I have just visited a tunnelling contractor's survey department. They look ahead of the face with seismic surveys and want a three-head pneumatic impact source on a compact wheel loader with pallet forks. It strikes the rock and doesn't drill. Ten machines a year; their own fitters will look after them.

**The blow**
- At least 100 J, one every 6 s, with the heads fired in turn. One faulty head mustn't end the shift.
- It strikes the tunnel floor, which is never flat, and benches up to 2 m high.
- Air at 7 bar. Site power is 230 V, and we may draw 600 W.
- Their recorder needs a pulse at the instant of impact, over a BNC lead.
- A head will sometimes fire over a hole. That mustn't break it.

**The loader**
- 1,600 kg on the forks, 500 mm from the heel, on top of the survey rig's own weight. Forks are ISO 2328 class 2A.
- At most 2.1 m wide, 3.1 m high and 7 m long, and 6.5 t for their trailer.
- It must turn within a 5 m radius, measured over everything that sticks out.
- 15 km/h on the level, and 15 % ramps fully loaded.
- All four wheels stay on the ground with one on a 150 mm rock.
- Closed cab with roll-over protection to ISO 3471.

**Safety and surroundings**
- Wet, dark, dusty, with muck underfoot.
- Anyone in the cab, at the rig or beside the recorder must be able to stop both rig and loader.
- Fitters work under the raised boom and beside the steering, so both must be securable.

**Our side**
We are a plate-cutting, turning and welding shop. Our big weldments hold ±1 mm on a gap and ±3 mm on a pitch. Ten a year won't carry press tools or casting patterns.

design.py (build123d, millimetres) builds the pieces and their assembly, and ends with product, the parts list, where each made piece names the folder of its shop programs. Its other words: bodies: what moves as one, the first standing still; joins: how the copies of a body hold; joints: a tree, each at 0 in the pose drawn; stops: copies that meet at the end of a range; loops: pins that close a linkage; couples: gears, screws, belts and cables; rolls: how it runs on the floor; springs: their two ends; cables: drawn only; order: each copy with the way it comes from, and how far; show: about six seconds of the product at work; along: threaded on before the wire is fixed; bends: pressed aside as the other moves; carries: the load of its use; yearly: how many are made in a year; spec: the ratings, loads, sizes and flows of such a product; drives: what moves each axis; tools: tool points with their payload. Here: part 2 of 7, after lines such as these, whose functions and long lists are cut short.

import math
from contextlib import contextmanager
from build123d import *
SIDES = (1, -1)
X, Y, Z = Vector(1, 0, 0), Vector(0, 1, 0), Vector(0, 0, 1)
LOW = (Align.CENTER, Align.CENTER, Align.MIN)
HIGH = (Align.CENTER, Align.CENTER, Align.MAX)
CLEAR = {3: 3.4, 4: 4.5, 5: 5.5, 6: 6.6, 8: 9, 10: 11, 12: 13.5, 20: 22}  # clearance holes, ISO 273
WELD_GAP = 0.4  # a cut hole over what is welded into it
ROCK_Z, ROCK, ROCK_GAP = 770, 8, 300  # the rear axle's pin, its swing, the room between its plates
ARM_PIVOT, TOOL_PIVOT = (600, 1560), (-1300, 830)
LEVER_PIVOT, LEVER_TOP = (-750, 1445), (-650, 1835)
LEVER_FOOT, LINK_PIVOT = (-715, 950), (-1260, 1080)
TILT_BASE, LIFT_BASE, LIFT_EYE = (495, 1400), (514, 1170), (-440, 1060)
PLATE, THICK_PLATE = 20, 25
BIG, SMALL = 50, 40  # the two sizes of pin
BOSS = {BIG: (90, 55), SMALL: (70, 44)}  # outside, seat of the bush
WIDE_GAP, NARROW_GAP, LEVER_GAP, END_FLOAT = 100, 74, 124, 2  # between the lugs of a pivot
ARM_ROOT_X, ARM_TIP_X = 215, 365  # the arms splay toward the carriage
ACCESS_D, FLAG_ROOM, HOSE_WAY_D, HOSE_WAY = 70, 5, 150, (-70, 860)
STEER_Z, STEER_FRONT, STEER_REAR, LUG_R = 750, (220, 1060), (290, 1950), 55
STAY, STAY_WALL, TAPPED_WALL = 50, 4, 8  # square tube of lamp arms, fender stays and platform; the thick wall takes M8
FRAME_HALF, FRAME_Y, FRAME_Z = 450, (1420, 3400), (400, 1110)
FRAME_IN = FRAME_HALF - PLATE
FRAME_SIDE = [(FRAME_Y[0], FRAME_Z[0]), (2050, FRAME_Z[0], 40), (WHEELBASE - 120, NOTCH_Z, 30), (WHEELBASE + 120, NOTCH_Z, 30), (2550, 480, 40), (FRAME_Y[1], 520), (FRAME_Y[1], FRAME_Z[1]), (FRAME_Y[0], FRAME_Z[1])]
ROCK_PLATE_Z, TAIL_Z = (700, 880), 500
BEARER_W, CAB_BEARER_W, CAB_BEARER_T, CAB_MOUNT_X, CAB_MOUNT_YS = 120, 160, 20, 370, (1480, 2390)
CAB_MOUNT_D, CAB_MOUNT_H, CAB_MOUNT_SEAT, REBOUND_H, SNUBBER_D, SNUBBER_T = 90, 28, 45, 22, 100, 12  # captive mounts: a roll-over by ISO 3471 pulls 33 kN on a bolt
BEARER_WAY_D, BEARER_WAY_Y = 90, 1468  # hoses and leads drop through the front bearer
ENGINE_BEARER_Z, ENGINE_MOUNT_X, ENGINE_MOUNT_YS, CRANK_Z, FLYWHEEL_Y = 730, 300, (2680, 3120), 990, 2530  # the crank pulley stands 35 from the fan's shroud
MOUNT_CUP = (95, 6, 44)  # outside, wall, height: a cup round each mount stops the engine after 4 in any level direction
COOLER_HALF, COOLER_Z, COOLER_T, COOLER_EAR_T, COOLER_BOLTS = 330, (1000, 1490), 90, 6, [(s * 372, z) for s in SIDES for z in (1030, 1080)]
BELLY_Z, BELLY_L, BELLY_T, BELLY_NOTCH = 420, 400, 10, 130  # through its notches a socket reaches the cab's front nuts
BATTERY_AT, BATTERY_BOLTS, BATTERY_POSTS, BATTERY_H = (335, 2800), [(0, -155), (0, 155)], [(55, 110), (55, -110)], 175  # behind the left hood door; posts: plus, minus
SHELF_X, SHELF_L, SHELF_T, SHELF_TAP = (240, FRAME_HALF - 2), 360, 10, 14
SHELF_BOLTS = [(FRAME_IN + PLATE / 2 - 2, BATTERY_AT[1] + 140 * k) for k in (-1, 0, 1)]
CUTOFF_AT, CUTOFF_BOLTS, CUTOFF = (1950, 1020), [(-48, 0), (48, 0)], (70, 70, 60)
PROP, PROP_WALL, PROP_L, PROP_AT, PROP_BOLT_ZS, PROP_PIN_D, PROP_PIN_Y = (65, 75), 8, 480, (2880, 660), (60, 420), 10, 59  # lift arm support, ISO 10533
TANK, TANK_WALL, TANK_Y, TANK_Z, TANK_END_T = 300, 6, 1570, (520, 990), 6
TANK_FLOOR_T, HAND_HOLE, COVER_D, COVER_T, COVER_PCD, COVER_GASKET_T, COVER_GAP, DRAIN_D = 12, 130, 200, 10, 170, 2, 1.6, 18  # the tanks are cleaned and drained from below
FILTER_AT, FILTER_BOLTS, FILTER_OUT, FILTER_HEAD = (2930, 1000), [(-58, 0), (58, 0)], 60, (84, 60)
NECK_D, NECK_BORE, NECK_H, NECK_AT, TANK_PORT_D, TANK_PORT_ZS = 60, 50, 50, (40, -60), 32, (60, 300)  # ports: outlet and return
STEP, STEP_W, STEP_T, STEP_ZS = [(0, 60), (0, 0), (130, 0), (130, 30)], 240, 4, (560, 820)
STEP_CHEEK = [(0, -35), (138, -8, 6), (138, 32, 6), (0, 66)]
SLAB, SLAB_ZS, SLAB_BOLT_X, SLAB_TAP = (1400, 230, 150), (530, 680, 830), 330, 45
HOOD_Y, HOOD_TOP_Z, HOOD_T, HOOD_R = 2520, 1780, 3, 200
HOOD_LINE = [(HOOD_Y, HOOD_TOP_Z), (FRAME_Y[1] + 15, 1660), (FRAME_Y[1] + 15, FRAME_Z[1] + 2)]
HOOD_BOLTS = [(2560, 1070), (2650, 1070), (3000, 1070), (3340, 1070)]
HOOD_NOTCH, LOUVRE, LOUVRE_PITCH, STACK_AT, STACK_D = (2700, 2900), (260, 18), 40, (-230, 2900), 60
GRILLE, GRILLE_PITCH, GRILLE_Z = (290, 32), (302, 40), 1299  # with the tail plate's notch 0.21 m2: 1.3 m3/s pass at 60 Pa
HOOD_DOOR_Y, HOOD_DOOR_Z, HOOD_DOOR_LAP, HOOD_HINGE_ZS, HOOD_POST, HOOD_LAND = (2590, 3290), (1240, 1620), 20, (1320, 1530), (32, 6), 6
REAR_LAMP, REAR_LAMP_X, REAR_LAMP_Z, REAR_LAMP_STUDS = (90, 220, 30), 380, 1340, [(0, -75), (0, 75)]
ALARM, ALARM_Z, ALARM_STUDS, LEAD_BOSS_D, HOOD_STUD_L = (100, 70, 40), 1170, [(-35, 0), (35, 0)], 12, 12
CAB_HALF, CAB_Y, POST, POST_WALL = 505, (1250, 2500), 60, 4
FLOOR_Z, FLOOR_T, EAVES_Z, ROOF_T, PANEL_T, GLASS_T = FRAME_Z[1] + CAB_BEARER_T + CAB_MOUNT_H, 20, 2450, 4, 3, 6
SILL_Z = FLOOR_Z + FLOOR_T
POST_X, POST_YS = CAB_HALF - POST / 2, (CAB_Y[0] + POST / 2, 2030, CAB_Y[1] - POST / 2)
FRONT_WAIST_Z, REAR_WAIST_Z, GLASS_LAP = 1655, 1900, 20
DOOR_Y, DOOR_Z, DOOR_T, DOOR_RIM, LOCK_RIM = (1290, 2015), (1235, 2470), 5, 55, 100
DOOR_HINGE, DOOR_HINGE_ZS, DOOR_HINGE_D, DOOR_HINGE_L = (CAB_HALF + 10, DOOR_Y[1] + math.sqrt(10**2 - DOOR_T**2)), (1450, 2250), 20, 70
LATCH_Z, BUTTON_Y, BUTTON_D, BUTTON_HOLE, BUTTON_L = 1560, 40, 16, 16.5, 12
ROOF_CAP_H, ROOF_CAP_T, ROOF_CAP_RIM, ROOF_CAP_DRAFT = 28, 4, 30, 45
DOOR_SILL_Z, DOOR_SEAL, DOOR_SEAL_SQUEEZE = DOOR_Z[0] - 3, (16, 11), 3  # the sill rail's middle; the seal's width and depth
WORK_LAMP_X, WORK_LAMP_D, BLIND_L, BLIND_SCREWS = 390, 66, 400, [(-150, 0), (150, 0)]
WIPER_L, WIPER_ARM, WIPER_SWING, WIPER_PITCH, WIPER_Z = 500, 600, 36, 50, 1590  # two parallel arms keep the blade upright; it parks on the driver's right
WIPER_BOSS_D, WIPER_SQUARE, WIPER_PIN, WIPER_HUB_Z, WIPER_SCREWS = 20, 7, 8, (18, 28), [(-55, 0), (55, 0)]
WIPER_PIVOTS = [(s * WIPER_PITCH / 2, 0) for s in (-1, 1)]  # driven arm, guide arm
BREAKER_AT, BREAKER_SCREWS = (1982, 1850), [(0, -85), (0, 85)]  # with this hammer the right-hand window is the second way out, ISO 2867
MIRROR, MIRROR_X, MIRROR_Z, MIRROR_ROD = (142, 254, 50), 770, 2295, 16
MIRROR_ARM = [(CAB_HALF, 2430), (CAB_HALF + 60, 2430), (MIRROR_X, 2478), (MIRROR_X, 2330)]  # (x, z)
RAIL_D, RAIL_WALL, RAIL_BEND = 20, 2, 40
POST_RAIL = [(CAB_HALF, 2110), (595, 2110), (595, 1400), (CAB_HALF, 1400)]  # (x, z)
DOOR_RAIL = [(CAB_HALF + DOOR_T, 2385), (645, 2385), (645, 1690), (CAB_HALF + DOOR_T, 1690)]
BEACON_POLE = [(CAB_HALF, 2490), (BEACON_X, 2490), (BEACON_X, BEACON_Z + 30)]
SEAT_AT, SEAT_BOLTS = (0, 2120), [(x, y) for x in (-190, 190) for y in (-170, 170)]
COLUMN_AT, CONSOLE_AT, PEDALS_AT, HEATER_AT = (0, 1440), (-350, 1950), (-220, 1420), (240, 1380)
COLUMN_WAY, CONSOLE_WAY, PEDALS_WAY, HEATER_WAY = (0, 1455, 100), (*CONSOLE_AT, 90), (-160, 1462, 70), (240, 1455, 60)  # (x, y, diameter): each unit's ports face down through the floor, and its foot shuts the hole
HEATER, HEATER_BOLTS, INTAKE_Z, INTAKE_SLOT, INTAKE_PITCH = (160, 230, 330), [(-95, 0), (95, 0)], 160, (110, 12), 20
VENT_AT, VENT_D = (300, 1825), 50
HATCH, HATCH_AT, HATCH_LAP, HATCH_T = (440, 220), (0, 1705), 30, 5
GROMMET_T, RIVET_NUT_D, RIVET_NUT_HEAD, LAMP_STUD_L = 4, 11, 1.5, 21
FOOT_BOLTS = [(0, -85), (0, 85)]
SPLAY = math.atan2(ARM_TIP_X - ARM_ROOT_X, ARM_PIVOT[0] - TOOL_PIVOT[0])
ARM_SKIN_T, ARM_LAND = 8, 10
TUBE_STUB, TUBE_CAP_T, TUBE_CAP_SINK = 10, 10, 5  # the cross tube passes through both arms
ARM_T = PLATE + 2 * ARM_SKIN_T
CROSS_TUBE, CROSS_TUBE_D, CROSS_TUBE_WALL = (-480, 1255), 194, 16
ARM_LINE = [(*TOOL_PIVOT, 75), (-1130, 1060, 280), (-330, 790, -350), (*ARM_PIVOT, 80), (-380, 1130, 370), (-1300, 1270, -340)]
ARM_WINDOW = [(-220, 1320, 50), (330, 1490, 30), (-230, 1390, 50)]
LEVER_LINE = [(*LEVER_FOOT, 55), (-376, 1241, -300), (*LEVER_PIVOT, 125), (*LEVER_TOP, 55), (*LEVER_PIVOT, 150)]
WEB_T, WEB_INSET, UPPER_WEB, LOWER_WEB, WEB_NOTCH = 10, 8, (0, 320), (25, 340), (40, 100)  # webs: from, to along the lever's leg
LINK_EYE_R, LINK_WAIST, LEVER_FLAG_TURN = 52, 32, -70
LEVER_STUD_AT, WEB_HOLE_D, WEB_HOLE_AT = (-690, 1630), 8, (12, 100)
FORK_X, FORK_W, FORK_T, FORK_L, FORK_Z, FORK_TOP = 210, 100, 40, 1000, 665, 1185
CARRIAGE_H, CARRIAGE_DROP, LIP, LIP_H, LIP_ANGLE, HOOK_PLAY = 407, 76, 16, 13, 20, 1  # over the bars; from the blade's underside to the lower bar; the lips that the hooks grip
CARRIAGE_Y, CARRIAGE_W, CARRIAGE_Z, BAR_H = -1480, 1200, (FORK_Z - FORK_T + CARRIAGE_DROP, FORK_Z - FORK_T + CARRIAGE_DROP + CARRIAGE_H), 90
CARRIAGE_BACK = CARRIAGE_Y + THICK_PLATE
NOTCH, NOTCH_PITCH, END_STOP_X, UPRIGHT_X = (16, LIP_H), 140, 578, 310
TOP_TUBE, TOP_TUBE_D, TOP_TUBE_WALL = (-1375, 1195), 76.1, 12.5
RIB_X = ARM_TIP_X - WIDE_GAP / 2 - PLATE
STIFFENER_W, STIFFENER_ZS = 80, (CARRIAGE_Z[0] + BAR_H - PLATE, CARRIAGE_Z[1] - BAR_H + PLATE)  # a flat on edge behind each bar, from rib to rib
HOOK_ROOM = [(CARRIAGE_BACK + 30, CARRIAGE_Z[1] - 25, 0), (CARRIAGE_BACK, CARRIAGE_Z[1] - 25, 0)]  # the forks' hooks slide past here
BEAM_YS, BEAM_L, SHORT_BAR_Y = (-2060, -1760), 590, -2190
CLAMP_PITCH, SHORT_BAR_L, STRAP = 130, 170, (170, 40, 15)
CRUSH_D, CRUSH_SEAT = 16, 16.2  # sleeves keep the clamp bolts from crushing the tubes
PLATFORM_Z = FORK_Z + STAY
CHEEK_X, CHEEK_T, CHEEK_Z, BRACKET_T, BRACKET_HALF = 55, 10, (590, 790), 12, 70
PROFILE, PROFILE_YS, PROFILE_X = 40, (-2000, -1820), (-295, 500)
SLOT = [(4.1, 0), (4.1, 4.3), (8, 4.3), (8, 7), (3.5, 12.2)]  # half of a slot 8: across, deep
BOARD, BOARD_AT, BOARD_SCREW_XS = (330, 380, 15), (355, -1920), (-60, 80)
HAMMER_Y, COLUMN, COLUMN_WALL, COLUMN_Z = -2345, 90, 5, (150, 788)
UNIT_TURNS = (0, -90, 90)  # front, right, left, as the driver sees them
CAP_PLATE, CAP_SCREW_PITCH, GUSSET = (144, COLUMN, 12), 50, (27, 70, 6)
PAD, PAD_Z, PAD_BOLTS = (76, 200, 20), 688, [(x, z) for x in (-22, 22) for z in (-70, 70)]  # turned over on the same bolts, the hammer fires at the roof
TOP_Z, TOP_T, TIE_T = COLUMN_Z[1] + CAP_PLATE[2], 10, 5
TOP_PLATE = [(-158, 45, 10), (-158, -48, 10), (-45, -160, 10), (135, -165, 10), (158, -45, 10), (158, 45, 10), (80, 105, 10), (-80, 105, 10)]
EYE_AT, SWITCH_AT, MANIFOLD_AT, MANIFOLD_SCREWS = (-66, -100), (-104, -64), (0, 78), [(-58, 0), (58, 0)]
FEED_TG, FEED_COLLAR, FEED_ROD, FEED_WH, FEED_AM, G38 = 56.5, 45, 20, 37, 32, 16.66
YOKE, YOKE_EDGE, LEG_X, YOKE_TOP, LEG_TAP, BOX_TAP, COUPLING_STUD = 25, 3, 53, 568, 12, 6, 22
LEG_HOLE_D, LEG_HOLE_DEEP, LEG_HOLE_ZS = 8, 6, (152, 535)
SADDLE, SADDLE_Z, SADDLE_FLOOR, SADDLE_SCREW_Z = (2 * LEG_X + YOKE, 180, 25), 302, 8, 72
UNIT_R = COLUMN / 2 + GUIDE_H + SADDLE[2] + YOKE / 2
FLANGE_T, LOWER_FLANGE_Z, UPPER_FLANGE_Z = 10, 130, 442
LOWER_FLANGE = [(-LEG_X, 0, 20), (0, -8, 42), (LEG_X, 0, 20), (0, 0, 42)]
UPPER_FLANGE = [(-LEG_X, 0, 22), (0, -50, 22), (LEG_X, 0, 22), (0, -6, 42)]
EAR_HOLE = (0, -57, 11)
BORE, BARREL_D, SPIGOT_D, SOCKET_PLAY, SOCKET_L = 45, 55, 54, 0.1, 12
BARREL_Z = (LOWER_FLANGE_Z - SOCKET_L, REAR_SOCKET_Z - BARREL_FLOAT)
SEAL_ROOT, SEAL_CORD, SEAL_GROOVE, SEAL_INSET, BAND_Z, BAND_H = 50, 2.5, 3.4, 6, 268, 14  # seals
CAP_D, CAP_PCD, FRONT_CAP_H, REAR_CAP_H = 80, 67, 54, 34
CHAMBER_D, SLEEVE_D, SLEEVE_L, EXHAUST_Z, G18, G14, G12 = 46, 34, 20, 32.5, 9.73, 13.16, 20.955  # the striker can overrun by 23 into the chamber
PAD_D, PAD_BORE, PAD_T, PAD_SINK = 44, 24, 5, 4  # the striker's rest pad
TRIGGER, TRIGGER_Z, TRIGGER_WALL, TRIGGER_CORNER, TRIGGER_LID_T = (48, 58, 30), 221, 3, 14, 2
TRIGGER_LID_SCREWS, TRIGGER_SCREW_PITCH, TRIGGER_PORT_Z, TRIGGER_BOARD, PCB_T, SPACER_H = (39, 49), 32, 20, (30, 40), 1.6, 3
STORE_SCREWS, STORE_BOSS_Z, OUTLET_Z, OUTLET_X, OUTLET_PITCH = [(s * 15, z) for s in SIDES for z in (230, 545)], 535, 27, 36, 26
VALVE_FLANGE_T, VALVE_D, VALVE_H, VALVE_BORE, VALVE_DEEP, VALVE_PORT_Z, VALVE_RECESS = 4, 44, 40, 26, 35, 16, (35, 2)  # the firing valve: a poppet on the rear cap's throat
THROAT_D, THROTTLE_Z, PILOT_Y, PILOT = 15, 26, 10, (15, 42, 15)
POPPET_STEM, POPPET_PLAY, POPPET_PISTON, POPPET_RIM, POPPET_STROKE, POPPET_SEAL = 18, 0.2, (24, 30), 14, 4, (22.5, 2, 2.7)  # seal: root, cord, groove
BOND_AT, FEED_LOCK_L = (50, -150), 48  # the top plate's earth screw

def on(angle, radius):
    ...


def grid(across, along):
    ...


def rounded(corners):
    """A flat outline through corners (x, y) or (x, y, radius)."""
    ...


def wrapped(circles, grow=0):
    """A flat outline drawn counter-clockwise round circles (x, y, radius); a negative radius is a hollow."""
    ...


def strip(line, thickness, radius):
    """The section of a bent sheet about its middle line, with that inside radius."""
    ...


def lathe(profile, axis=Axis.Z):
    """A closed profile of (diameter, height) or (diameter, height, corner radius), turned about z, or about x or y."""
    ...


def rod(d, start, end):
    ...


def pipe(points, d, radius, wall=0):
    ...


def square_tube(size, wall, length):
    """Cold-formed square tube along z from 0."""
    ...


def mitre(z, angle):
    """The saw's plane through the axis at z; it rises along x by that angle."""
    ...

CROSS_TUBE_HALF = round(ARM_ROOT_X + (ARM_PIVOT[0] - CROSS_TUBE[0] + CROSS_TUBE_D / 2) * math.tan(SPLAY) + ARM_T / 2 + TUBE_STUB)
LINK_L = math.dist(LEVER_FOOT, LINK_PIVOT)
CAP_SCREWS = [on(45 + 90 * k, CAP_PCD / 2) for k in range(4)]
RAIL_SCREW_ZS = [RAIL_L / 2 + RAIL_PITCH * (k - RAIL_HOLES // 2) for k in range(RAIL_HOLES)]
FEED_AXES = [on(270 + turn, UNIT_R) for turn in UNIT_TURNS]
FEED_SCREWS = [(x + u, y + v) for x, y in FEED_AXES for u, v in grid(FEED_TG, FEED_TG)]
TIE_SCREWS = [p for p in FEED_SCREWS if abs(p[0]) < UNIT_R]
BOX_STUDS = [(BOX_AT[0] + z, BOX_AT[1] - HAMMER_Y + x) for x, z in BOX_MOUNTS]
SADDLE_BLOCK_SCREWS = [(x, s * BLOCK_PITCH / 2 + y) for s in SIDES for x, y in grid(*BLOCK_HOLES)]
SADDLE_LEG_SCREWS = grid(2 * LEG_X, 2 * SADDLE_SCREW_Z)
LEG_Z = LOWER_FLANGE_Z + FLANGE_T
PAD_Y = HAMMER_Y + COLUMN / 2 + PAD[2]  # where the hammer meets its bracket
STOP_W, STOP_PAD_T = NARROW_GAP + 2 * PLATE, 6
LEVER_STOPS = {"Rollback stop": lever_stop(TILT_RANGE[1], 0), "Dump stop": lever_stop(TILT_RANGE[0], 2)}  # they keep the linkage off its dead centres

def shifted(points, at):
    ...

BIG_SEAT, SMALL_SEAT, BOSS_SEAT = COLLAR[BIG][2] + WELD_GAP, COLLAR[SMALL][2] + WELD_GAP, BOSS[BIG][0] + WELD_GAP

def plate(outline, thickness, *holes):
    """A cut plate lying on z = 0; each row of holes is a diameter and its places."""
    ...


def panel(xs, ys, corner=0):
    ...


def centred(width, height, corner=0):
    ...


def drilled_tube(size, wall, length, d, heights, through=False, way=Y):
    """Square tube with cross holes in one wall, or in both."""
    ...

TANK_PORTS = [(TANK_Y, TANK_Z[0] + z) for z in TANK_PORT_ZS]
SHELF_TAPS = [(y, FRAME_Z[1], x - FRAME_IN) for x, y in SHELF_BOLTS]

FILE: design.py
def make_frame_side():
    taps = HOOD_BOLTS + shifted(FILTER_BOLTS, FILTER_AT) + shifted(CUTOFF_BOLTS, CUTOFF_AT) + shifted([(z, 0) for z in PROP_BOLT_ZS], PROP_AT)
    with BuildPart() as part:
        add(plate(rounded(FRAME_SIDE), PLATE, (8, taps), (ACCESS_D, TANK_PORTS)))
        for at in SHELF_TAPS:
            add(rod(8, at, Vector(at) - Y * SHELF_TAP), mode=Mode.SUBTRACT)  # M8 for the battery's shelf
    return part.part


def make_rock_plate():
    return plate(panel((-FRAME_IN, FRAME_IN), ROCK_PLATE_Z), PLATE, (BIG_SEAT, [(0, ROCK_Z)]))


SLAB_BOLTS = [(s * SLAB_BOLT_X, z + SLAB[2] / 2) for z in SLAB_ZS for s in SIDES]


def make_tail_plate():
    """It is cut away behind the cooler."""
    half = [(FRAME_HALF, TAIL_Z), (FRAME_HALF, FRAME_Z[1]), (COOLER_HALF + 5, FRAME_Z[1]), (COOLER_HALF + 5, COOLER_Z[0] - 5, 10)]
    return plate(rounded(half + [(-x, *rest) for x, *rest in half[::-1]]), PLATE, (CLEAR[20], SLAB_BOLTS), (10, COOLER_BOLTS))


def cab_bearer(*holes):
    return plate(centred(2 * FRAME_HALF - 20, CAB_BEARER_W), CAB_BEARER_T, (CAB_MOUNT_SEAT, [(s * CAB_MOUNT_X, 0) for s in SIDES]), *holes)


def make_cab_bearer():
    return cab_bearer()


def make_front_bearer():
    """It is welded along the bulkhead too."""
    return cab_bearer((BEARER_WAY_D, [(way[0], BEARER_WAY_Y - CAB_MOUNT_YS[0]) for way in (COLUMN_WAY, PEDALS_WAY, HEATER_WAY)]))


def make_snubbing_washer():
    """Wider than the bearer's hole, it keeps the cab on the frame even without the rubber."""
    return plate(Face(Wire.make_circle(SNUBBER_D / 2)), SNUBBER_T, (CLEAR[20], [(0, 0)]))


def make_engine_bearer():
    return plate(centred(2 * FRAME_IN, BEARER_W), PLATE, (CLEAR[12], [(s * ENGINE_MOUNT_X, 0) for s in SIDES]))


def make_mount_cup():
    outside, wall, height = MOUNT_CUP
    with BuildPart() as part:
        Cylinder(outside / 2, height, align=LOW)
        Hole(outside / 2 - wall)
    return part.part


def make_belly_plate():
    front, x = FRAME_Y[0], FRAME_IN - BELLY_NOTCH
    half = [(x, front), (x, front + BELLY_NOTCH, 40), (FRAME_IN, front + BELLY_NOTCH), (FRAME_IN, front + BELLY_L)]
    return plate(rounded(half + [(-x, *rest) for x, *rest in half[::-1]]), BELLY_T)


def make_battery_shelf():
    outline = panel(SHELF_X, [BATTERY_AT[1] + s * SHELF_L / 2 for s in (-1, 1)], 10)
    return plate(outline, SHELF_T, (8, shifted(BATTERY_BOLTS, BATTERY_AT)), (CLEAR[8], SHELF_BOLTS))


def make_boom_prop():
    """Laid over a lift cylinder's rod and pinned, it holds the boom 50 degrees up; the cylinders' 161 kN of pull give it 101 MPa."""
    width, height = PROP
    with BuildPart() as part:
        with BuildSketch():
            add(panel((-width / 2, width / 2), (0, height)))
            add(panel((PROP_WALL - width / 2, width / 2 - PROP_WALL), (PROP_WALL, height)), mode=Mode.SUBTRACT)
        extrude(amount=PROP_L)
        for z in PROP_BOLT_ZS:
            add(rod(CLEAR[8], Z * z, Z * z + Y * PROP_WALL), mode=Mode.SUBTRACT)
        add(rod(PROP_PIN_D + 0.2, (-width, PROP_PIN_Y, PROP_L / 2), (width, PROP_PIN_Y, PROP_L / 2)), mode=Mode.SUBTRACT)
    return part.part


def make_rear_steering_lug():
    return plate(wrapped([(FRAME_IN, STEER_REAR[1] - 90, 0), (FRAME_IN, STEER_REAR[1] + 130, 0), (*STEER_REAR, LUG_R)]), PLATE, (SMALL_SEAT, [STEER_REAR]))


def make_tank_shell():
    """One tank holds 39 litres of diesel, the other as much oil."""
    return drilled_tube(TANK, TANK_WALL, TANK_Z[1] - TANK_Z[0], TANK_PORT_D, TANK_PORT_ZS, way=-X)


COVER_BOLTS = [on(60 * k, COVER_PCD / 2) for k in range(6)]


def make_tank_floor():
    return plate(centred(TANK - TANK_WALL, TANK - TANK_WALL, TANK_WALL), TANK_FLOOR_T, (HAND_HOLE, [(0, 0)]), (8, COVER_BOLTS))


def make_tank_gasket():
    return plate(Face(Wire.make_circle(COVER_D / 2)), COVER_GASKET_T, (HAND_HOLE, [(0, 0)]), (CLEAR[8], COVER_BOLTS))


def make_tank_cover():
    return plate(Face(Wire.make_circle(COVER_D / 2)), COVER_T, (DRAIN_D, [(0, 0)]), (CLEAR[8], COVER_BOLTS))


def make_tank_lid():
    return plate(centred(TANK - TANK_WALL, TANK - TANK_WALL, TANK_WALL), TANK_END_T, (NECK_BORE, [NECK_AT]))


def make_filler_neck():
    with BuildPart() as part:
        Cylinder(NECK_D / 2, NECK_H, align=LOW)
        chamfer(part.edges().group_by(Axis.Z)[-1], 1.5)
        Hole(NECK_BORE / 2)
    return part.part


def make_step():
    with BuildPart() as part:
        with BuildSketch():
            add(strip(STEP, STEP_T, 1.5 * STEP_T))
        extrude(amount=STEP_W)
        with BuildSketch(Plane.XZ):
            with Locations((STEP[2][0] / 2, STEP_W / 2)):
                with GridLocations(1, 44, 1, 5):
                    SlotOverall(60, 18)  # mud falls through
        extrude(amount=STEP_T, both=True, mode=Mode.SUBTRACT)
    return part.part


def make_step_cheek():
    return plate(rounded(STEP_CHEEK), STEP_T)


def make_counterweight_slab():
    width, depth, height = SLAB
    with BuildPart() as part:
        with BuildSketch():
            add(rounded([(-width / 2, 0, 20), (width / 2, 0, 20), (width / 2, depth, 200), (-width / 2, depth, 200)]))
        extrude(amount=height)
        for s in SIDES:
            add(rod(20, (s * SLAB_BOLT_X, 0, height / 2), (s * SLAB_BOLT_X, SLAB_TAP, height / 2)), mode=Mode.SUBTRACT)
    return part.part


HOOD_FACE, HOOD_LATCH = FRAME_HALF + HOOD_T, (HOOD_DOOR_Y[0] + HOOD_DOOR_LAP, sum(HOOD_DOOR_Z) / 2)
HOOD_HINGE = (HOOD_FACE + DOOR_HINGE_D / 2, HOOD_DOOR_Y[1] + math.sqrt(DOOR_HINGE_D * HOOD_T - HOOD_T**2))
HOOD_TAIL = math.hypot(DOOR_HINGE_D / 2, HOOD_LINE[2][0] + HOOD_LAND - HOOD_HINGE[1])  # an open door lies on the hood's rear edge, so far from its hinge
HOOD_DOOR_OPEN = 180 + math.degrees(math.asin(DOOR_HINGE_D / 2 / HOOD_TAIL) + math.asin((DOOR_HINGE_D / 2 - HOOD_T) / HOOD_TAIL))


def make_hood_side():
    front, top, tail = HOOD_LINE
    foot, land = HOOD_BOLTS[0][1] - 25, HOOD_LAND
    with BuildPart() as part:
        with BuildSketch():
            add(rounded([(HOOD_Y, foot, 10), (HOOD_NOTCH[0], foot, 10), (HOOD_NOTCH[0], FRAME_Z[1], 10), (HOOD_NOTCH[1], FRAME_Z[1], 10), (HOOD_NOTCH[1], foot, 10),
                         (tail[0] + land, foot, 10), (top[0] + land, top[1] + land, HOOD_R + land), (HOOD_Y, front[1] + land, 5)]))
            add(panel(*[(low + HOOD_DOOR_LAP, high - HOOD_DOOR_LAP) for low, high in (HOOD_DOOR_Y, HOOD_DOOR_Z)], 20), mode=Mode.SUBTRACT)
            with Locations(*HOOD_BOLTS):
                Circle(CLEAR[8] / 2, mode=Mode.SUBTRACT)
        extrude(amount=HOOD_T)
    return part.part


def make_hood_post():
    """It stiffens the opening's front edge and carries the striker."""
    return plate(centred(HOOD_POST[0], HOOD_DOOR_Z[1] - HOOD_DOOR_Z[0]), HOOD_POST[1])


def make_hood_door():
    with BuildPart() as part:
        with BuildSketch():
            add(panel(HOOD_DOOR_Y, HOOD_DOOR_Z, 20))
            with Locations((2820, HOOD_LATCH[1]), (3120, HOOD_LATCH[1])):
                with GridLocations(1, LOUVRE_PITCH, 1, 8):
                    SlotOverall(*LOUVRE, mode=Mode.SUBTRACT)
            with Locations((HOOD_LATCH[0] + BUTTON_Y, HOOD_LATCH[1])):
                Circle(BUTTON_HOLE / 2, mode=Mode.SUBTRACT)
        extrude(amount=HOOD_T)
    return part.part


HOOD_FITTINGS = [((s * REAR_LAMP_X, REAR_LAMP_Z), REAR_LAMP_STUDS) for s in SIDES] + [((REAR_LAMP_X, ALARM_Z), ALARM_STUDS)]  # two lamps, the alarm


def make_hood_top():
    (y0, z0), (y1, z1), _ = HOOD_LINE
    slope = Vector(y1 - y0, z1 - z0).normalized()
    stack = Vector(y0, z0, FRAME_HALF + STACK_AT[0]) + slope * ((STACK_AT[1] - y0) / slope.X)
    with BuildPart() as part:
        with BuildSketch():
            add(strip(HOOD_LINE, HOOD_T, HOOD_R))
        extrude(amount=2 * FRAME_HALF)
        with BuildSketch(Plane.YZ.offset(y1)):
            with Locations((GRILLE_Z, FRAME_HALF)):
                with GridLocations(*GRILLE_PITCH[::-1], 9, 2):
                    SlotOverall(*GRILLE, rotation=90)  # the cooler breathes out here
            for (x, z), studs in HOOD_FITTINGS:
                with Locations((z, FRAME_HALF + x)):
                    Circle(LEAD_BOSS_D / 2 + 0.25)
                    with Locations(*[spot[::-1] for spot in studs]):
                        Circle(CLEAR[6] / 2)
        extrude(amount=HOOD_T, both=True, mode=Mode.SUBTRACT)
        add(rod(STACK_D + 30, stack - Z.cross(slope) * HOOD_T, stack + Z.cross(slope) * HOOD_T), mode=Mode.SUBTRACT)
    return part.part


# ================================================================ cab
CAB_MOUNTS = [(s * CAB_MOUNT_X, y) for y in CAB_MOUNT_YS for s in SIDES]
HATCH_BOLTS = [(k * (HATCH[0] + HATCH_LAP) / 2, s * (HATCH[1] + HATCH_LAP) / 2) for k in (-1, 0, 1) for s in SIDES]
CAB_FITTINGS = shifted(SEAT_BOLTS, SEAT_AT) + shifted(HEATER_BOLTS, HEATER_AT) + shifted(HATCH_BOLTS, HATCH_AT) + [p for at in (COLUMN_AT, CONSOLE_AT, PEDALS_AT) for p in shifted(FOOT_BOLTS, at)]
CROSS_RAIL_L = 2 * (CAB_HALF - POST)
BROW_HOLES, BLIND_HOLES = [CROSS_RAIL_L / 2 + s * WORK_LAMP_X for s in SIDES], [CROSS_RAIL_L / 2 + x for x, _ in BLIND_SCREWS]
DOORWAY_Y, DOORWAY_Z = (POST_YS[0] + POST / 2, POST_YS[1] - POST / 2), (DOOR_SILL_Z + POST / 2, EAVES_Z)
PANE_HALF = CAB_HALF - POST + GLASS_LAP
QUARTER_Y = (DOOR_HINGE[1] + DOOR_HINGE_D, CAB_Y[1] - POST + GLASS_LAP)


def make_cab_floor():
    ways = [(d, [(x, y)]) for x, y, d in (COLUMN_WAY, CONSOLE_WAY, PEDALS_WAY, HEATER_WAY)]
    with BuildPart() as part:
        add(plate(panel((-CAB_HALF, CAB_HALF), CAB_Y, 6), FLOOR_T, (CLEAR[20], CAB_MOUNTS), (8, CAB_FITTINGS), *ways))
        with BuildSketch():
            with Locations(HATCH_AT):
                RectangleRounded(*HATCH, HATCH_LAP)
        extrude(amount=FLOOR_T, mode=Mode.SUBTRACT)
    return part.part


def hatch_outline():
    return centred(*[v + 2 * HATCH_LAP for v in HATCH], HATCH_LAP / 2)


def make_floor_hatch():
    """Under it lie the steering cylinder, the hoses' ends and the cab's front nuts."""
    return plate(hatch_outline(), HATCH_T, (CLEAR[8], HATCH_BOLTS))


def make_hatch_gasket():
    with BuildPart() as part:
        add(plate(hatch_outline(), COVER_GASKET_T, (CLEAR[8], HATCH_BOLTS)))
        with BuildSketch():
            RectangleRounded(*HATCH, HATCH_LAP)
        extrude(amount=COVER_GASKET_T, mode=Mode.SUBTRACT)
    return part.part


def make_cab_post():
    return square_tube(POST, POST_WALL, EAVES_Z - SILL_Z)


def make_roof_rail():
    return square_tube(POST, POST_WALL, CAB_Y[1] - CAB_Y[0])


def make_cross_rail():
    return square_tube(POST, POST_WALL, CROSS_RAIL_L)


def make_sill_rail():
    """Sill panel and door lap over it."""
    return square_tube(POST, POST_WALL, DOORWAY_Y[1] - DOORWAY_Y[0])


def make_waist_rail():
    """Quarter panel and glass meet on it."""
    return square_tube(POST, POST_WALL, POST_YS[2] - POST_YS[1] - POST)


def make_brow_rail():
    """Work lamps and sun blind screw into its rivet nuts."""
    with BuildPart() as part:
        add(drilled_tube(POST, POST_WALL, CROSS_RAIL_L, RIVET_NUT_D, BROW_HOLES, way=-X))
        for z in BLIND_HOLES:
            add(rod(RIVET_NUT_D, Z * z, Z * z - Y * POST), mode=Mode.SUBTRACT)
    return part.part


def make_roof_plate():
    return plate(panel((5 - CAB_HALF, CAB_HALF - 5), (CAB_Y[0] + 5, CAB_Y[1] - 5), 20), ROOF_T)


ROOF_CAP = (2 * CAB_HALF - 10, CAB_Y[1] - CAB_Y[0] - 10)


def roof_form(grow, margin=0):
    """A slab with the raised middle of the roof cap: its inside, or with grow its outside."""
    swell = grow * math.tan(math.radians(90 - ROOF_CAP_DRAFT) / 2)
    with BuildPart() as form:
        with Locations((0, 0, grow)):
            Box(*[v + 2 * margin for v in ROOF_CAP], ROOF_CAP_H, align=HIGH)
        with BuildSketch(Plane.XY.offset(grow)):
            RectangleRounded(*[v - 2 * ROOF_CAP_RIM + 2 * swell for v in ROOF_CAP], 120 + swell)
        extrude(amount=ROOF_CAP_H - ROOF_CAP_T, taper=ROOF_CAP_DRAFT)
        fillet(form.edges().group_by(Axis.Z)[-1], 20 + grow)
        fillet(form.faces().filter_by(Plane.XY).sort_by(Axis.Z)[1].inner_wires()[0].edges(), 20 - grow)
    return form.part


def make_roof_cap():
    with BuildPart() as part:
        add(roof_form(ROOF_CAP_T))
        add(roof_form(0, ROOF_CAP_RIM), mode=Mode.SUBTRACT)
    return part.part


def make_front_panel():
    wiper = (WIPER_BOSS_D + 0.5, shifted(WIPER_PIVOTS, (0, WIPER_Z))), (CLEAR[6], shifted(WIPER_SCREWS, (0, WIPER_Z)))
    with BuildPart() as part:
        add(plate(panel((-PANE_HALF, PANE_HALF), (FLOOR_Z, FRONT_WAIST_Z + 5), 5), PANEL_T, *wiper))
        with BuildSketch():
            with Locations((HEATER_AT[0], SILL_Z + INTAKE_Z)):
                with GridLocations(1, INTAKE_PITCH, 1, 6):
                    SlotOverall(*INTAKE_SLOT)  # fresh air for the heater's filter
        extrude(amount=PANEL_T, mode=Mode.SUBTRACT)
    return part.part


def make_rear_panel():
    return plate(panel((-PANE_HALF, PANE_HALF), (FLOOR_Z, REAR_WAIST_Z + 5), 5), PANEL_T, (VENT_D, [VENT_AT]))


def make_quarter_panel():
    return plate(panel(QUARTER_Y, (FLOOR_Z, FRONT_WAIST_Z), 5), PANEL_T)


def make_sill_panel():
    return plate(panel((DOOR_Y[0], QUARTER_Y[0] - 5), (FLOOR_Z, DOOR_Z[0] - 5), 5), PANEL_T)


def door_opening(lap):
    return panel((DOOR_Y[0] + LOCK_RIM - lap, DOOR_Y[1] - DOOR_RIM + lap), (DOOR_Z[0] + DOOR_RIM - lap, DOOR_Z[1] - DOOR_RIM + lap), 60 + lap)


def side_frame(d, holes):
    with BuildPart() as part:
        with BuildSketch():
            add(panel(DOOR_Y, DOOR_Z, 30))
            add(door_opening(0), mode=Mode.SUBTRACT)
            with Locations(*holes):
                Circle(d / 2, mode=Mode.SUBTRACT)
        extrude(amount=DOOR_T)
    return part.part


def make_door_frame():
    return side_frame(BUTTON_HOLE, [(CAB_Y[0] + POST + BUTTON_Y, LATCH_Z)])


def make_window_frame():
    return side_frame(4, shifted(BREAKER_SCREWS, BREAKER_AT))


def flat_path(points):
    return [(x - points[0][0], z - points[0][1], 0) for x, z in points]


def bent_bar(points, d, radius, wall=0):
    with BuildPart() as part:
        add(pipe(flat_path(points), d, radius, wall))
    return part.part


def make_mirror_arm():
    return bent_bar(MIRROR_ARM, MIRROR_ROD, 2 * MIRROR_ROD)


def make_post_rail():
    return bent_bar(POST_RAIL, RAIL_D, RAIL_BEND, RAIL_WALL)


def make_door_rail():
    return bent_bar(DOOR_RAIL, RAIL_D, RAIL_BEND, RAIL_WALL)


def make_beacon_pole():
    return bent_bar(BEACON_POLE, RAIL_D, RAIL_BEND, RAIL_WALL)


# ================================================================ boom and linkage
def arm_plate(thickness, land, windows):
    """Bosses and cross tube cross the splayed arm at a slant, so their holes are a little long. The skins leave a groove round the tube, and the weld in it joins tube, core and skin."""
    def true(p):
        return ARM_PIVOT[0] + (p[0] - ARM_PIVOT[0]) / math.cos(SPLAY), *p[1:]

    with BuildPart() as part:
        with BuildSketch():
            add(wrapped([true(c) for c in ARM_LINE], -land))
            with Locations(true(ARM_PIVOT), true(TOOL_PIVOT)):
                SlotOverall(BOSS_SEAT / math.cos(SPLAY) + ARM_T * math.tan(SPLAY), BOSS[BIG][0] + 0.1, mode=Mode.SUBTRACT)
            with Locations(true(CROSS_TUBE)):
                SlotOverall((CROSS_TUBE_D + WELD_GAP) / math.cos(SPLAY) + PLATE * math.tan(SPLAY) + 2 * land, CROSS_TUBE_D + 0.1 + 2 * land, mode=Mode.SUBTRACT)
            for window in windows:
                add(wrapped(window), mode=Mode.SUBTRACT)
        extrude(amount=thickness)
    return part.part


def make_arm_core():
    return arm_plate(PLATE, 0, [ARM_WINDOW])


def make_arm_skin():
    return arm_plate(ARM_SKIN_T, ARM_LAND, [])


def make_cross_tube():
    with BuildPart() as part:
        Cylinder(CROSS_TUBE_D / 2, 2 * CROSS_TUBE_HALF)
        Hole(CROSS_TUBE_D / 2 - CROSS_TUBE_WALL)
    return part.part


def make_tube_cap():
    """It shuts the cross tube, and keeps it round where the arm bears on it."""
    return plate(Face(Wire.make_circle(CROSS_TUBE_D / 2 - CROSS_TUBE_WALL - WELD_GAP / 4)), TUBE_CAP_T)


def make_lever_bracket():
    return plate(wrapped([(*CROSS_TUBE, CROSS_TUBE_D / 2 + 22), (*LEVER_PIVOT, 65)]), PLATE, (CROSS_TUBE_D + WELD_GAP, [CROSS_TUBE]), (BIG_SEAT, [LEVER_PIVOT]))


def make_rollback_stop():
    """A pad that lies flat on the cross tube."""
    return plate(centred(STOP_W, 2 * THICK_PLATE, 5), STOP_PAD_T)


def make_dump_stop():
    """Stands on its edge on the cross tube."""
    return plate(panel((-STOP_W / 2, STOP_W / 2), (0, round(LEVER_STOPS["Dump stop"][1], 1))), THICK_PLATE)


def make_lift_lug():
    y, z = CROSS_TUBE
    return plate(wrapped([(*LIFT_EYE, LUG_R - 3), (y + 72, z - 20, 0), (y - 62, z - 45, 0)]), PLATE, (CROSS_TUBE_D, [CROSS_TUBE]), (SMALL_SEAT, [LIFT_EYE]))


def make_lever_plate():
    return plate(wrapped(LEVER_LINE), PLATE, (BOSS_SEAT, [LEVER_PIVOT]), (SMALL_SEAT, [LEVER_TOP, LEVER_FOOT]))


def make_upper_web():
    with BuildPart() as part:
        with BuildSketch():
            add(panel((-NARROW_GAP / 2, NARROW_GAP / 2), UPPER_WEB))
            with Locations((0, UPPER_WEB[1])):
                SlotOverall(2 * WEB_NOTCH[1], WEB_NOTCH[0], rotation=90, mode=Mode.SUBTRACT)
            with Locations(WEB_HOLE_AT):
                Circle(WEB_HOLE_D / 2, mode=Mode.SUBTRACT)
        extrude(amount=WEB_T)
    return part.part


def make_lower_web():
    return plate(panel((-NARROW_GAP / 2, NARROW_GAP / 2), LOWER_WEB), WEB_T)


def make_tilt_link():
    hollow = 400
    outline = [(0, 0, LINK_EYE_R), (LINK_L / 2, -LINK_WAIST - hollow, -hollow), (LINK_L, 0, LINK_EYE_R), (LINK_L / 2, LINK_WAIST + hollow, -hollow)]
    return plate(wrapped(outline), THICK_PLATE, (BOSS[SMALL][0] + WELD_GAP, [(0, 0), (LINK_L, 0)]))


# ================================================================ carriage
LIP_ROOT, BEVEL_W = LIP + LIP_H * math.tan(math.radians(LIP_ANGLE)), (THICK_PLATE - LIP) / math.tan(math.radians(LIP_ANGLE))

def lip_bevel(way):
    """What comes off the back of a bar's outer edge, at y = 0; the bar lies toward way."""
    return Plane.YZ * rounded([(0, 0), (0, THICK_PLATE - LIP), (way * BEVEL_W, 0)])


def make_top_bar():
    with BuildPart() as part:
        with BuildSketch():
            add(panel((-CARRIAGE_W / 2, CARRIAGE_W / 2), (-BAR_H, 0)))
            with GridLocations(NOTCH_PITCH, 1, 6, 1):
                Rectangle(NOTCH[0], 2 * NOTCH[1], mode=Mode.SUBTRACT)  # the forks lock in these
            with Locations(*[(s * END_STOP_X, -BAR_H / 2) for s in SIDES]):
                Circle(5, mode=Mode.SUBTRACT)  # M10 for the end stops
        extrude(amount=THICK_PLATE)
        extrude(lip_bevel(-1), amount=CARRIAGE_W / 2, both=True, mode=Mode.SUBTRACT)
    return part.part


def make_bottom_bar():
    with BuildPart() as part:
        add(plate(panel((-CARRIAGE_W / 2, CARRIAGE_W / 2), (0, BAR_H)), THICK_PLATE))
        extrude(lip_bevel(1), amount=CARRIAGE_W / 2, both=True, mode=Mode.SUBTRACT)
    return part.part


def make_upright():
    return plate(panel((-BAR_H / 2, BAR_H / 2), (CARRIAGE_Z[0] + BAR_H, CARRIAGE_Z[1] - BAR_H)), THICK_PLATE)


RIB_FOOT = [(CARRIAGE_BACK, CARRIAGE_Z[0] + 25, 0), (*TOOL_PIVOT, 70)]


def make_carriage_rib():
    return plate(wrapped([*RIB_FOOT, (*TOP_TUBE, 50), *HOOK_ROOM]), PLATE, (BIG_SEAT, [TOOL_PIVOT]), (TOP_TUBE_D + WELD_GAP, [TOP_TUBE]))


def make_hook_plate():
    y, z = TOP_TUBE
    return plate(wrapped([*RIB_FOOT, (y + 10, z, 48), (y - 25, z + 50, 25), *HOOK_ROOM]), PLATE, (BIG_SEAT, [TOOL_PIVOT]))


def make_bar_stiffener():
    return plate(panel((-RIB_X, RIB_X), (CARRIAGE_BACK, CARRIAGE_BACK + STIFFENER_W)), PLATE)


def make_link_ear():
    foot = [(CARRIAGE_BACK + y, STIFFENER_ZS[0] + PLATE / 2, 0) for y in (0, STIFFENER_W - 15)]  # stands on the lower stiffener
    with BuildPart() as part:
        add(plate(wrapped([*foot, (*LINK_PIVOT, LUG_R), (*TOP_TUBE, 50), *HOOK_ROOM]), PLATE, (SMALL_SEAT, [LINK_PIVOT]), (TOP_TUBE_D + WELD_GAP, [TOP_TUBE])))
        with BuildSketch():
            with Locations((CARRIAGE_BACK, STIFFENER_ZS[1])):
                Rectangle(2 * STIFFENER_W, PLATE + WELD_GAP)  # the upper stiffener passes through
        extrude(amount=PLATE, mode=Mode.SUBTRACT)
    return part.part


def make_top_tube():
    with BuildPart() as part:
        Cylinder(TOP_TUBE_D / 2, 2 * ARM_TIP_X + WIDE_GAP)
        Hole(TOP_TUBE_D / 2 - TOP_TUBE_WALL)
    return part.part


# ================================================================ platform
CLAMP_XS = [s * FORK_X + t * CLAMP_PITCH / 2 for s in SIDES for t in SIDES]
STRINGER_L = BEAM_YS[1] - BEAM_YS[0] - STAY
BEAM_HOLES, SHORT_BAR_HOLES = [BEAM_L / 2 + x for x in CLAMP_XS], [(SHORT_BAR_L + s * CLAMP_PITCH) / 2 for s in SIDES]
STRINGER_TAPS, PROFILE_HOLES = [y - BEAM_YS[0] - STAY / 2 for y in PROFILE_YS], [s * FORK_X - PROFILE_X[0] for s in SIDES]


def make_cross_beam():
    return drilled_tube(STAY, STAY_WALL, BEAM_L, CRUSH_SEAT, BEAM_HOLES, through=True)


def make_short_bar():
    return drilled_tube(STAY, STAY_WALL, SHORT_BAR_L, CRUSH_SEAT, SHORT_BAR_HOLES, through=True)


def make_crush_sleeve():
    with BuildPart() as part:
        Cylinder(CRUSH_D / 2, STAY, align=LOW)
        Hole(CLEAR[10] / 2)
    return part.part


def make_stringer():
    return drilled_tube(STAY, TAPPED_WALL, STRINGER_L, 8, STRINGER_TAPS)


def make_short_stringer():
    return square_tube(STAY, STAY_WALL, BEAM_YS[0] - SHORT_BAR_Y - STAY)


def make_clamp_strap():
    return plate(centred(*STRAP[:2], 6), STRAP[2], (CLEAR[10], [(s * CLAMP_PITCH / 2, 0) for s in SIDES]))


def make_cheek():
    front, back, top = PAD_Y + BRACKET_T, BEAM_YS[1] + STAY, PLATFORM_Z - 10
    with BuildPart() as part:
        with BuildSketch():
            add(rounded([(front, CHEEK_Z[0]), (BEAM_YS[0], CHEEK_Z[0], 100), (back, FORK_Z - 30, 10), (back, top), (BEAM_YS[0] - 60, top, 40), (front + 30, CHEEK_Z[1], 20), (front, CHEEK_Z[1])]))
            with Locations(*[(y, FORK_Z + STAY) for y in BEAM_YS]):
                Rectangle(STAY + WELD_GAP, 2 * STAY, mode=Mode.SUBTRACT)  # the cross beams lie in these
        extrude(amount=CHEEK_T)
    return part.part


def make_hammer_bracket():
    return plate(panel((-BRACKET_HALF, BRACKET_HALF), CHEEK_Z, 5), BRACKET_T, (CLEAR[12], shifted(PAD_BOLTS, (0, PAD_Z))))


def profile_slots():
    slot = [(x, PROFILE / 2 - deep) for x, deep in SLOT] + [(-x, PROFILE / 2 - deep) for x, deep in SLOT[::-1]]
    return [[(x * c - y * s, x * s + y * c) for x, y in slot] for c, s in ((1, 0), (0, 1), (-1, 0), (0, -1))]


def make_deck_profile():
    """40 x 40, slot 8."""
    with BuildPart() as part:
        with BuildSketch():
            Rectangle(PROFILE, PROFILE)
            for slot in profile_slots():
                add(rounded(slot), mode=Mode.SUBTRACT)
        extrude(amount=PROFILE_X[1] - PROFILE_X[0])
        for z in PROFILE_HOLES:
            add(rod(CLEAR[8], (0, -PROFILE, z), (0, PROFILE, z)), mode=Mode.SUBTRACT)
    return part.part


BOARD_SCREWS = [(x, y - BOARD_AT[1]) for x in BOARD_SCREW_XS for y in PROFILE_YS]
BOARD_RELIEFS, BOARD_RELIEF_D, BOARD_CORNER = [(FORK_X - BOARD_AT[0], y - BOARD_AT[1]) for y in PROFILE_YS], 20, 5


def make_compressor_board():
    return plate(centred(*BOARD[:2], BOARD_CORNER), BOARD[2], (CLEAR[6], BOARD_SCREWS), (BOARD_RELIEF_D, BOARD_RELIEFS))


# ================================================================ hammer
def make_column():
    with BuildPart() as part:
        add(square_tube(COLUMN, COLUMN_WALL, COLUMN_Z[1] - COLUMN_Z[0]))
        for turn in UNIT_TURNS:
            for z in RAIL_SCREW_ZS:
                add(rod(5, (*on(270 + turn, COLUMN / 4), z), (*on(270 + turn, COLUMN), z)), mode=Mode.SUBTRACT)  # M5 for the rails
        for x, z in STORE_SCREWS:
            add(rod(5, (x, 0, z - COLUMN_Z[0]), (x, COLUMN, z - COLUMN_Z[0])), mode=Mode.SUBTRACT)  # M5 for the air store
    return part.part


def make_column_cap():
    return plate(centred(*CAP_PLATE[:2], 5), CAP_PLATE[2], (8, grid(CAP_SCREW_PITCH, CAP_SCREW_PITCH)))


def make_gusset():
    return plate(rounded([(0, 0), (GUSSET[0], 0), (GUSSET[0], -6), (6, -GUSSET[1]), (0, -GUSSET[1])]), GUSSET[2])


def make_column_pad():
    return plate(centred(*PAD[:2], 5), PAD[2], (12, PAD_BOLTS))


def make_top_plate():
    return plate(rounded(TOP_PLATE), TOP_T, (FEED_COLLAR + 0.4, FEED_AXES), (CLEAR[8], FEED_SCREWS + grid(CAP_SCREW_PITCH, CAP_SCREW_PITCH)),
                 (CLEAR[6], BOX_STUDS), (8, [EYE_AT, SWITCH_AT]), (6, shifted(MANIFOLD_SCREWS, MANIFOLD_AT)), (4, [BOND_AT]))


def make_tie_plate():
    inner, half = UNIT_R - FEED_TG / 2, FEED_TG / 2
    outline = [(inner, half, 10), (-inner, half, 10), (-inner, -half, 10), (-half, -inner - FEED_TG, 10), (half, -inner - FEED_TG, 10), (inner, -half, 10)]
    return plate(wrapped(outline), TIE_T, (FEED_COLLAR + 2, FEED_AXES), (CLEAR[8], TIE_SCREWS), (60, [(0, -20)]))


LEG_L = YOKE_TOP - YOKE / 2 - LEG_Z
LEG_TAPS = [SADDLE_Z + s * SADDLE_SCREW_Z - LEG_Z for s in SIDES]
TRIGGER_TAPS = [TRIGGER_Z + s * TRIGGER_SCREW_PITCH / 2 - LEG_Z for s in SIDES]
LEG_HOLES = [z - LEG_Z for z in LEG_HOLE_ZS]


def yoke_leg(side, box_screws):
    with BuildPart() as part:
        with BuildSketch():
            RectangleRounded(YOKE, YOKE, YOKE_EDGE)
        extrude(amount=LEG_L + YOKE)
        split(bisect_by=mitre(LEG_L, 45 * side), keep=Keep.BOTTOM)
        for d, deep, way, heights in ((6, LEG_TAP, Y, LEG_TAPS), (3, BOX_TAP, -Y, box_screws)):
            for z in heights:
                add(rod(d, Z * z + way * (YOKE / 2 - deep), Z * z + way * YOKE), mode=Mode.SUBTRACT)
        for z in LEG_HOLES:
            drilled = lathe([(0, -LEG_HOLE_DEEP - 0.3 * LEG_HOLE_D), (LEG_HOLE_D, -LEG_HOLE_DEEP), (LEG_HOLE_D, 1), (0, 1)])
            add(Plane((side * YOKE / 2, 0, z), z_dir=X * side) * drilled, mode=Mode.SUBTRACT)
    return part.part


def make_plain_leg():
    return yoke_leg(-1, [])


def make_trigger_leg():
    return yoke_leg(1, TRIGGER_TAPS)


def make_yoke_bar():
    with BuildPart() as part:
        with BuildSketch():
            RectangleRounded(YOKE, YOKE, YOKE_EDGE)
        extrude(amount=LEG_X + YOKE, both=True)
        split(bisect_by=mitre(-LEG_X, -45), keep=Keep.TOP)
        split(bisect_by=mitre(LEG_X, 45), keep=Keep.BOTTOM)
        add(rod(12, -X * YOKE, X * YOKE), mode=Mode.SUBTRACT)  # M12 for the coupling
    return part.part


def make_lower_flange():
    return plate(wrapped(LOWER_FLANGE), FLANGE_T, (BARREL_D + 0.6, [(0, 0)]), (6, CAP_SCREWS))


def make_upper_flange():
    with BuildPart() as part:
        add(plate(wrapped(UPPER_FLANGE), FLANGE_T, (BARREL_D + 0.6, [(0, 0)]), (6, CAP_SCREWS), (EAR_HOLE[2], [EAR_HOLE[:2]])))
        with BuildSketch():
            with GridLocations(2 * LEG_X, 1, 2, 1):
                RectangleRounded(YOKE + WELD_GAP, YOKE + WELD_GAP, YOKE_EDGE)  # the legs pass through
        extrude(amount=FLANGE_T, mode=Mode.SUBTRACT)
    return part.part


SADDLE_CHANNEL, SADDLE_SINK, SADDLE_SINK_D = 2 * LEG_X - YOKE, 3.5, 10


def make_saddle():
    """Joins a yoke to its two guide blocks."""
    with BuildPart() as part:
        Box(*SADDLE, align=LOW)
        with Locations((0, 0, SADDLE_FLOOR)):
            Box(SADDLE_CHANNEL, SADDLE[1], SADDLE[2], align=LOW, mode=Mode.SUBTRACT)
            with Locations(*SADDLE_BLOCK_SCREWS):
                CounterBoreHole(CLEAR[5] / 2, SADDLE_SINK_D / 2, SADDLE_SINK)
        with Locations(*SADDLE_LEG_SCREWS):
            Hole(CLEAR[6] / 2)
    return part.part


BARREL_L = BARREL_Z[1] - BARREL_Z[0]
BARREL_MOUTH, BARREL_GROOVE = [(BORE + 2, 0), (BORE, 1)], (SEAL_INSET - SEAL_GROOVE / 2, SEAL_INSET + SEAL_GROOVE / 2)
BARREL_SPIGOT = [(SPIGOT_D - 1, 0), (SPIGOT_D, 0.5), (SPIGOT_D, SOCKET_L + 1), (BARREL_D, SOCKET_L + 1.5)]


def make_barrel():
    """Honed; each end seals in its cap with an O-ring."""
    near, far = BARREL_GROOVE
    end = [*BARREL_MOUTH[::-1], *BARREL_SPIGOT[:2], (SPIGOT_D, near), (SEAL_ROOT, near), (SEAL_ROOT, far), (SPIGOT_D, far), *BARREL_SPIGOT[2:]]
    with BuildPart() as part:
        with BuildSketch(Plane.XZ):
            add(rounded([(d / 2, z) for d, z in end] + [(d / 2, BARREL_L - z) for d, z in end[::-1]]))
        revolve(axis=Axis.Z)
    return part.part


SOCKET_D, SLEEVE_TOP = SPIGOT_D + SOCKET_PLAY, SEAL_GROOVE + SLEEVE_L  # the anvil's O-ring lies between bush and mount plate
FRONT_CAP_BORE = [(SOCKET_D + 2, FRONT_CAP_H), (SOCKET_D, FRONT_CAP_H - 1), (SOCKET_D, FRONT_CAP_H - SOCKET_L), (CHAMBER_D, FRONT_CAP_H - SOCKET_L), (CHAMBER_D, SLEEVE_TOP), (SLEEVE_D + 1, SLEEVE_TOP), (SLEEVE_D, SLEEVE_TOP - 0.5), (SLEEVE_D, 0.5), (SLEEVE_D + 1, 0)]
REAR_CAP_BORE = [(SOCKET_D + 2, 0), (SOCKET_D, 1), (SOCKET_D, SOCKET_L), (PAD_D, SOCKET_L), (PAD_D, SOCKET_L + PAD_SINK), (THROAT_D, SOCKET_L + PAD_SINK), (THROAT_D, REAR_CAP_H)]


def cap(height, bore):
    with BuildPart() as part:
        Cylinder(CAP_D / 2, height, align=LOW)
        chamfer(part.edges().filter_by(GeomType.CIRCLE), 1)
        with BuildSketch(Plane.XZ):
            add(rounded([(0, bore[0][1]), *[(d / 2, z) for d, z in bore], (0, bore[-1][1])]))
        revolve(axis=Axis.Z, mode=Mode.SUBTRACT)
        with Locations(*CAP_SCREWS):
            Hole(CLEAR[6] / 2)
    return part.part


def make_front_cap():
    with BuildPart() as part:
        add(cap(FRONT_CAP_H, FRONT_CAP_BORE))
        add(rod(G38, Z * EXHAUST_Z, Z * EXHAUST_Z + X * CAP_D), mode=Mode.SUBTRACT)  # G3/8 for the quick exhaust
    return part.part


def make_rear_cap():
    with BuildPart() as part:
        add(cap(REAR_CAP_H, REAR_CAP_BORE))
        add(rod(5, Z * THROTTLE_Z, Z * THROTTLE_Z - Y * CAP_D), mode=Mode.SUBTRACT)  # M5 for the throttle
    return part.part


VALVE_OUTSIDE = [(CAP_D, 0), (CAP_D, VALVE_FLANGE_T), (VALVE_D, VALVE_FLANGE_T), (VALVE_D, VALVE_H - 1), (VALVE_D - 2, VALVE_H)]
VALVE_RELIEF, VALVE_LEAD_IN = VALVE_BORE + 1, 1.5  # the poppet's O-ring passes the port untouched
VALVE_INSIDE = [(VALVE_RECESS[0], 0), VALVE_RECESS, (VALVE_RELIEF + 1, VALVE_RECESS[1]), (VALVE_RELIEF, VALVE_RECESS[1] + 1), (VALVE_RELIEF, POPPET_PISTON[0]), (VALVE_BORE, POPPET_PISTON[0] + VALVE_LEAD_IN), (VALVE_BORE, VALVE_DEEP)]


def make_valve_body():
    """The firing valve. Pilot air over the poppet keeps it shut; when that is let off, the supply under its piston throws it open."""
    with BuildPart() as part:
        with BuildSketch(Plane.XZ):
            add(rounded([(d / 2, z) for d, z in [*VALVE_OUTSIDE, (0, VALVE_H), (0, VALVE_DEEP), *VALVE_INSIDE[::-1]]]))
        revolve(axis=Axis.Z)
        with Locations(*CAP_SCREWS):
            Hole(CLEAR[6] / 2)
        add(rod(G38, Z * VALVE_PORT_Z, Z * VALVE_PORT_Z + Y * VALVE_D), mode=Mode.SUBTRACT)  # G3/8 for the inlet
        add(rod(5, (0, PILOT_Y, VALVE_DEEP), (0, PILOT_Y, VALVE_H)), mode=Mode.SUBTRACT)  # M5 for the pilot valve
    return part.part


POPPET_D, POPPET_H, POPPET_SEAL_Z = VALVE_BORE - POPPET_PLAY, VALVE_DEEP - POPPET_STROKE, sum(POPPET_PISTON) / 2
POPPET_LINE = [(POPPET_STEM, 0), (POPPET_STEM, POPPET_PISTON[0]), (POPPET_D, POPPET_PISTON[0]), (POPPET_D, POPPET_PISTON[1] - 0.5), (POPPET_D - 1, POPPET_PISTON[1]), (POPPET_RIM, POPPET_PISTON[1]), (POPPET_RIM, POPPET_H)]
POPPET_GROOVE = (POPPET_SEAL_Z - POPPET_SEAL[2] / 2, POPPET_SEAL_Z + POPPET_SEAL[2] / 2)
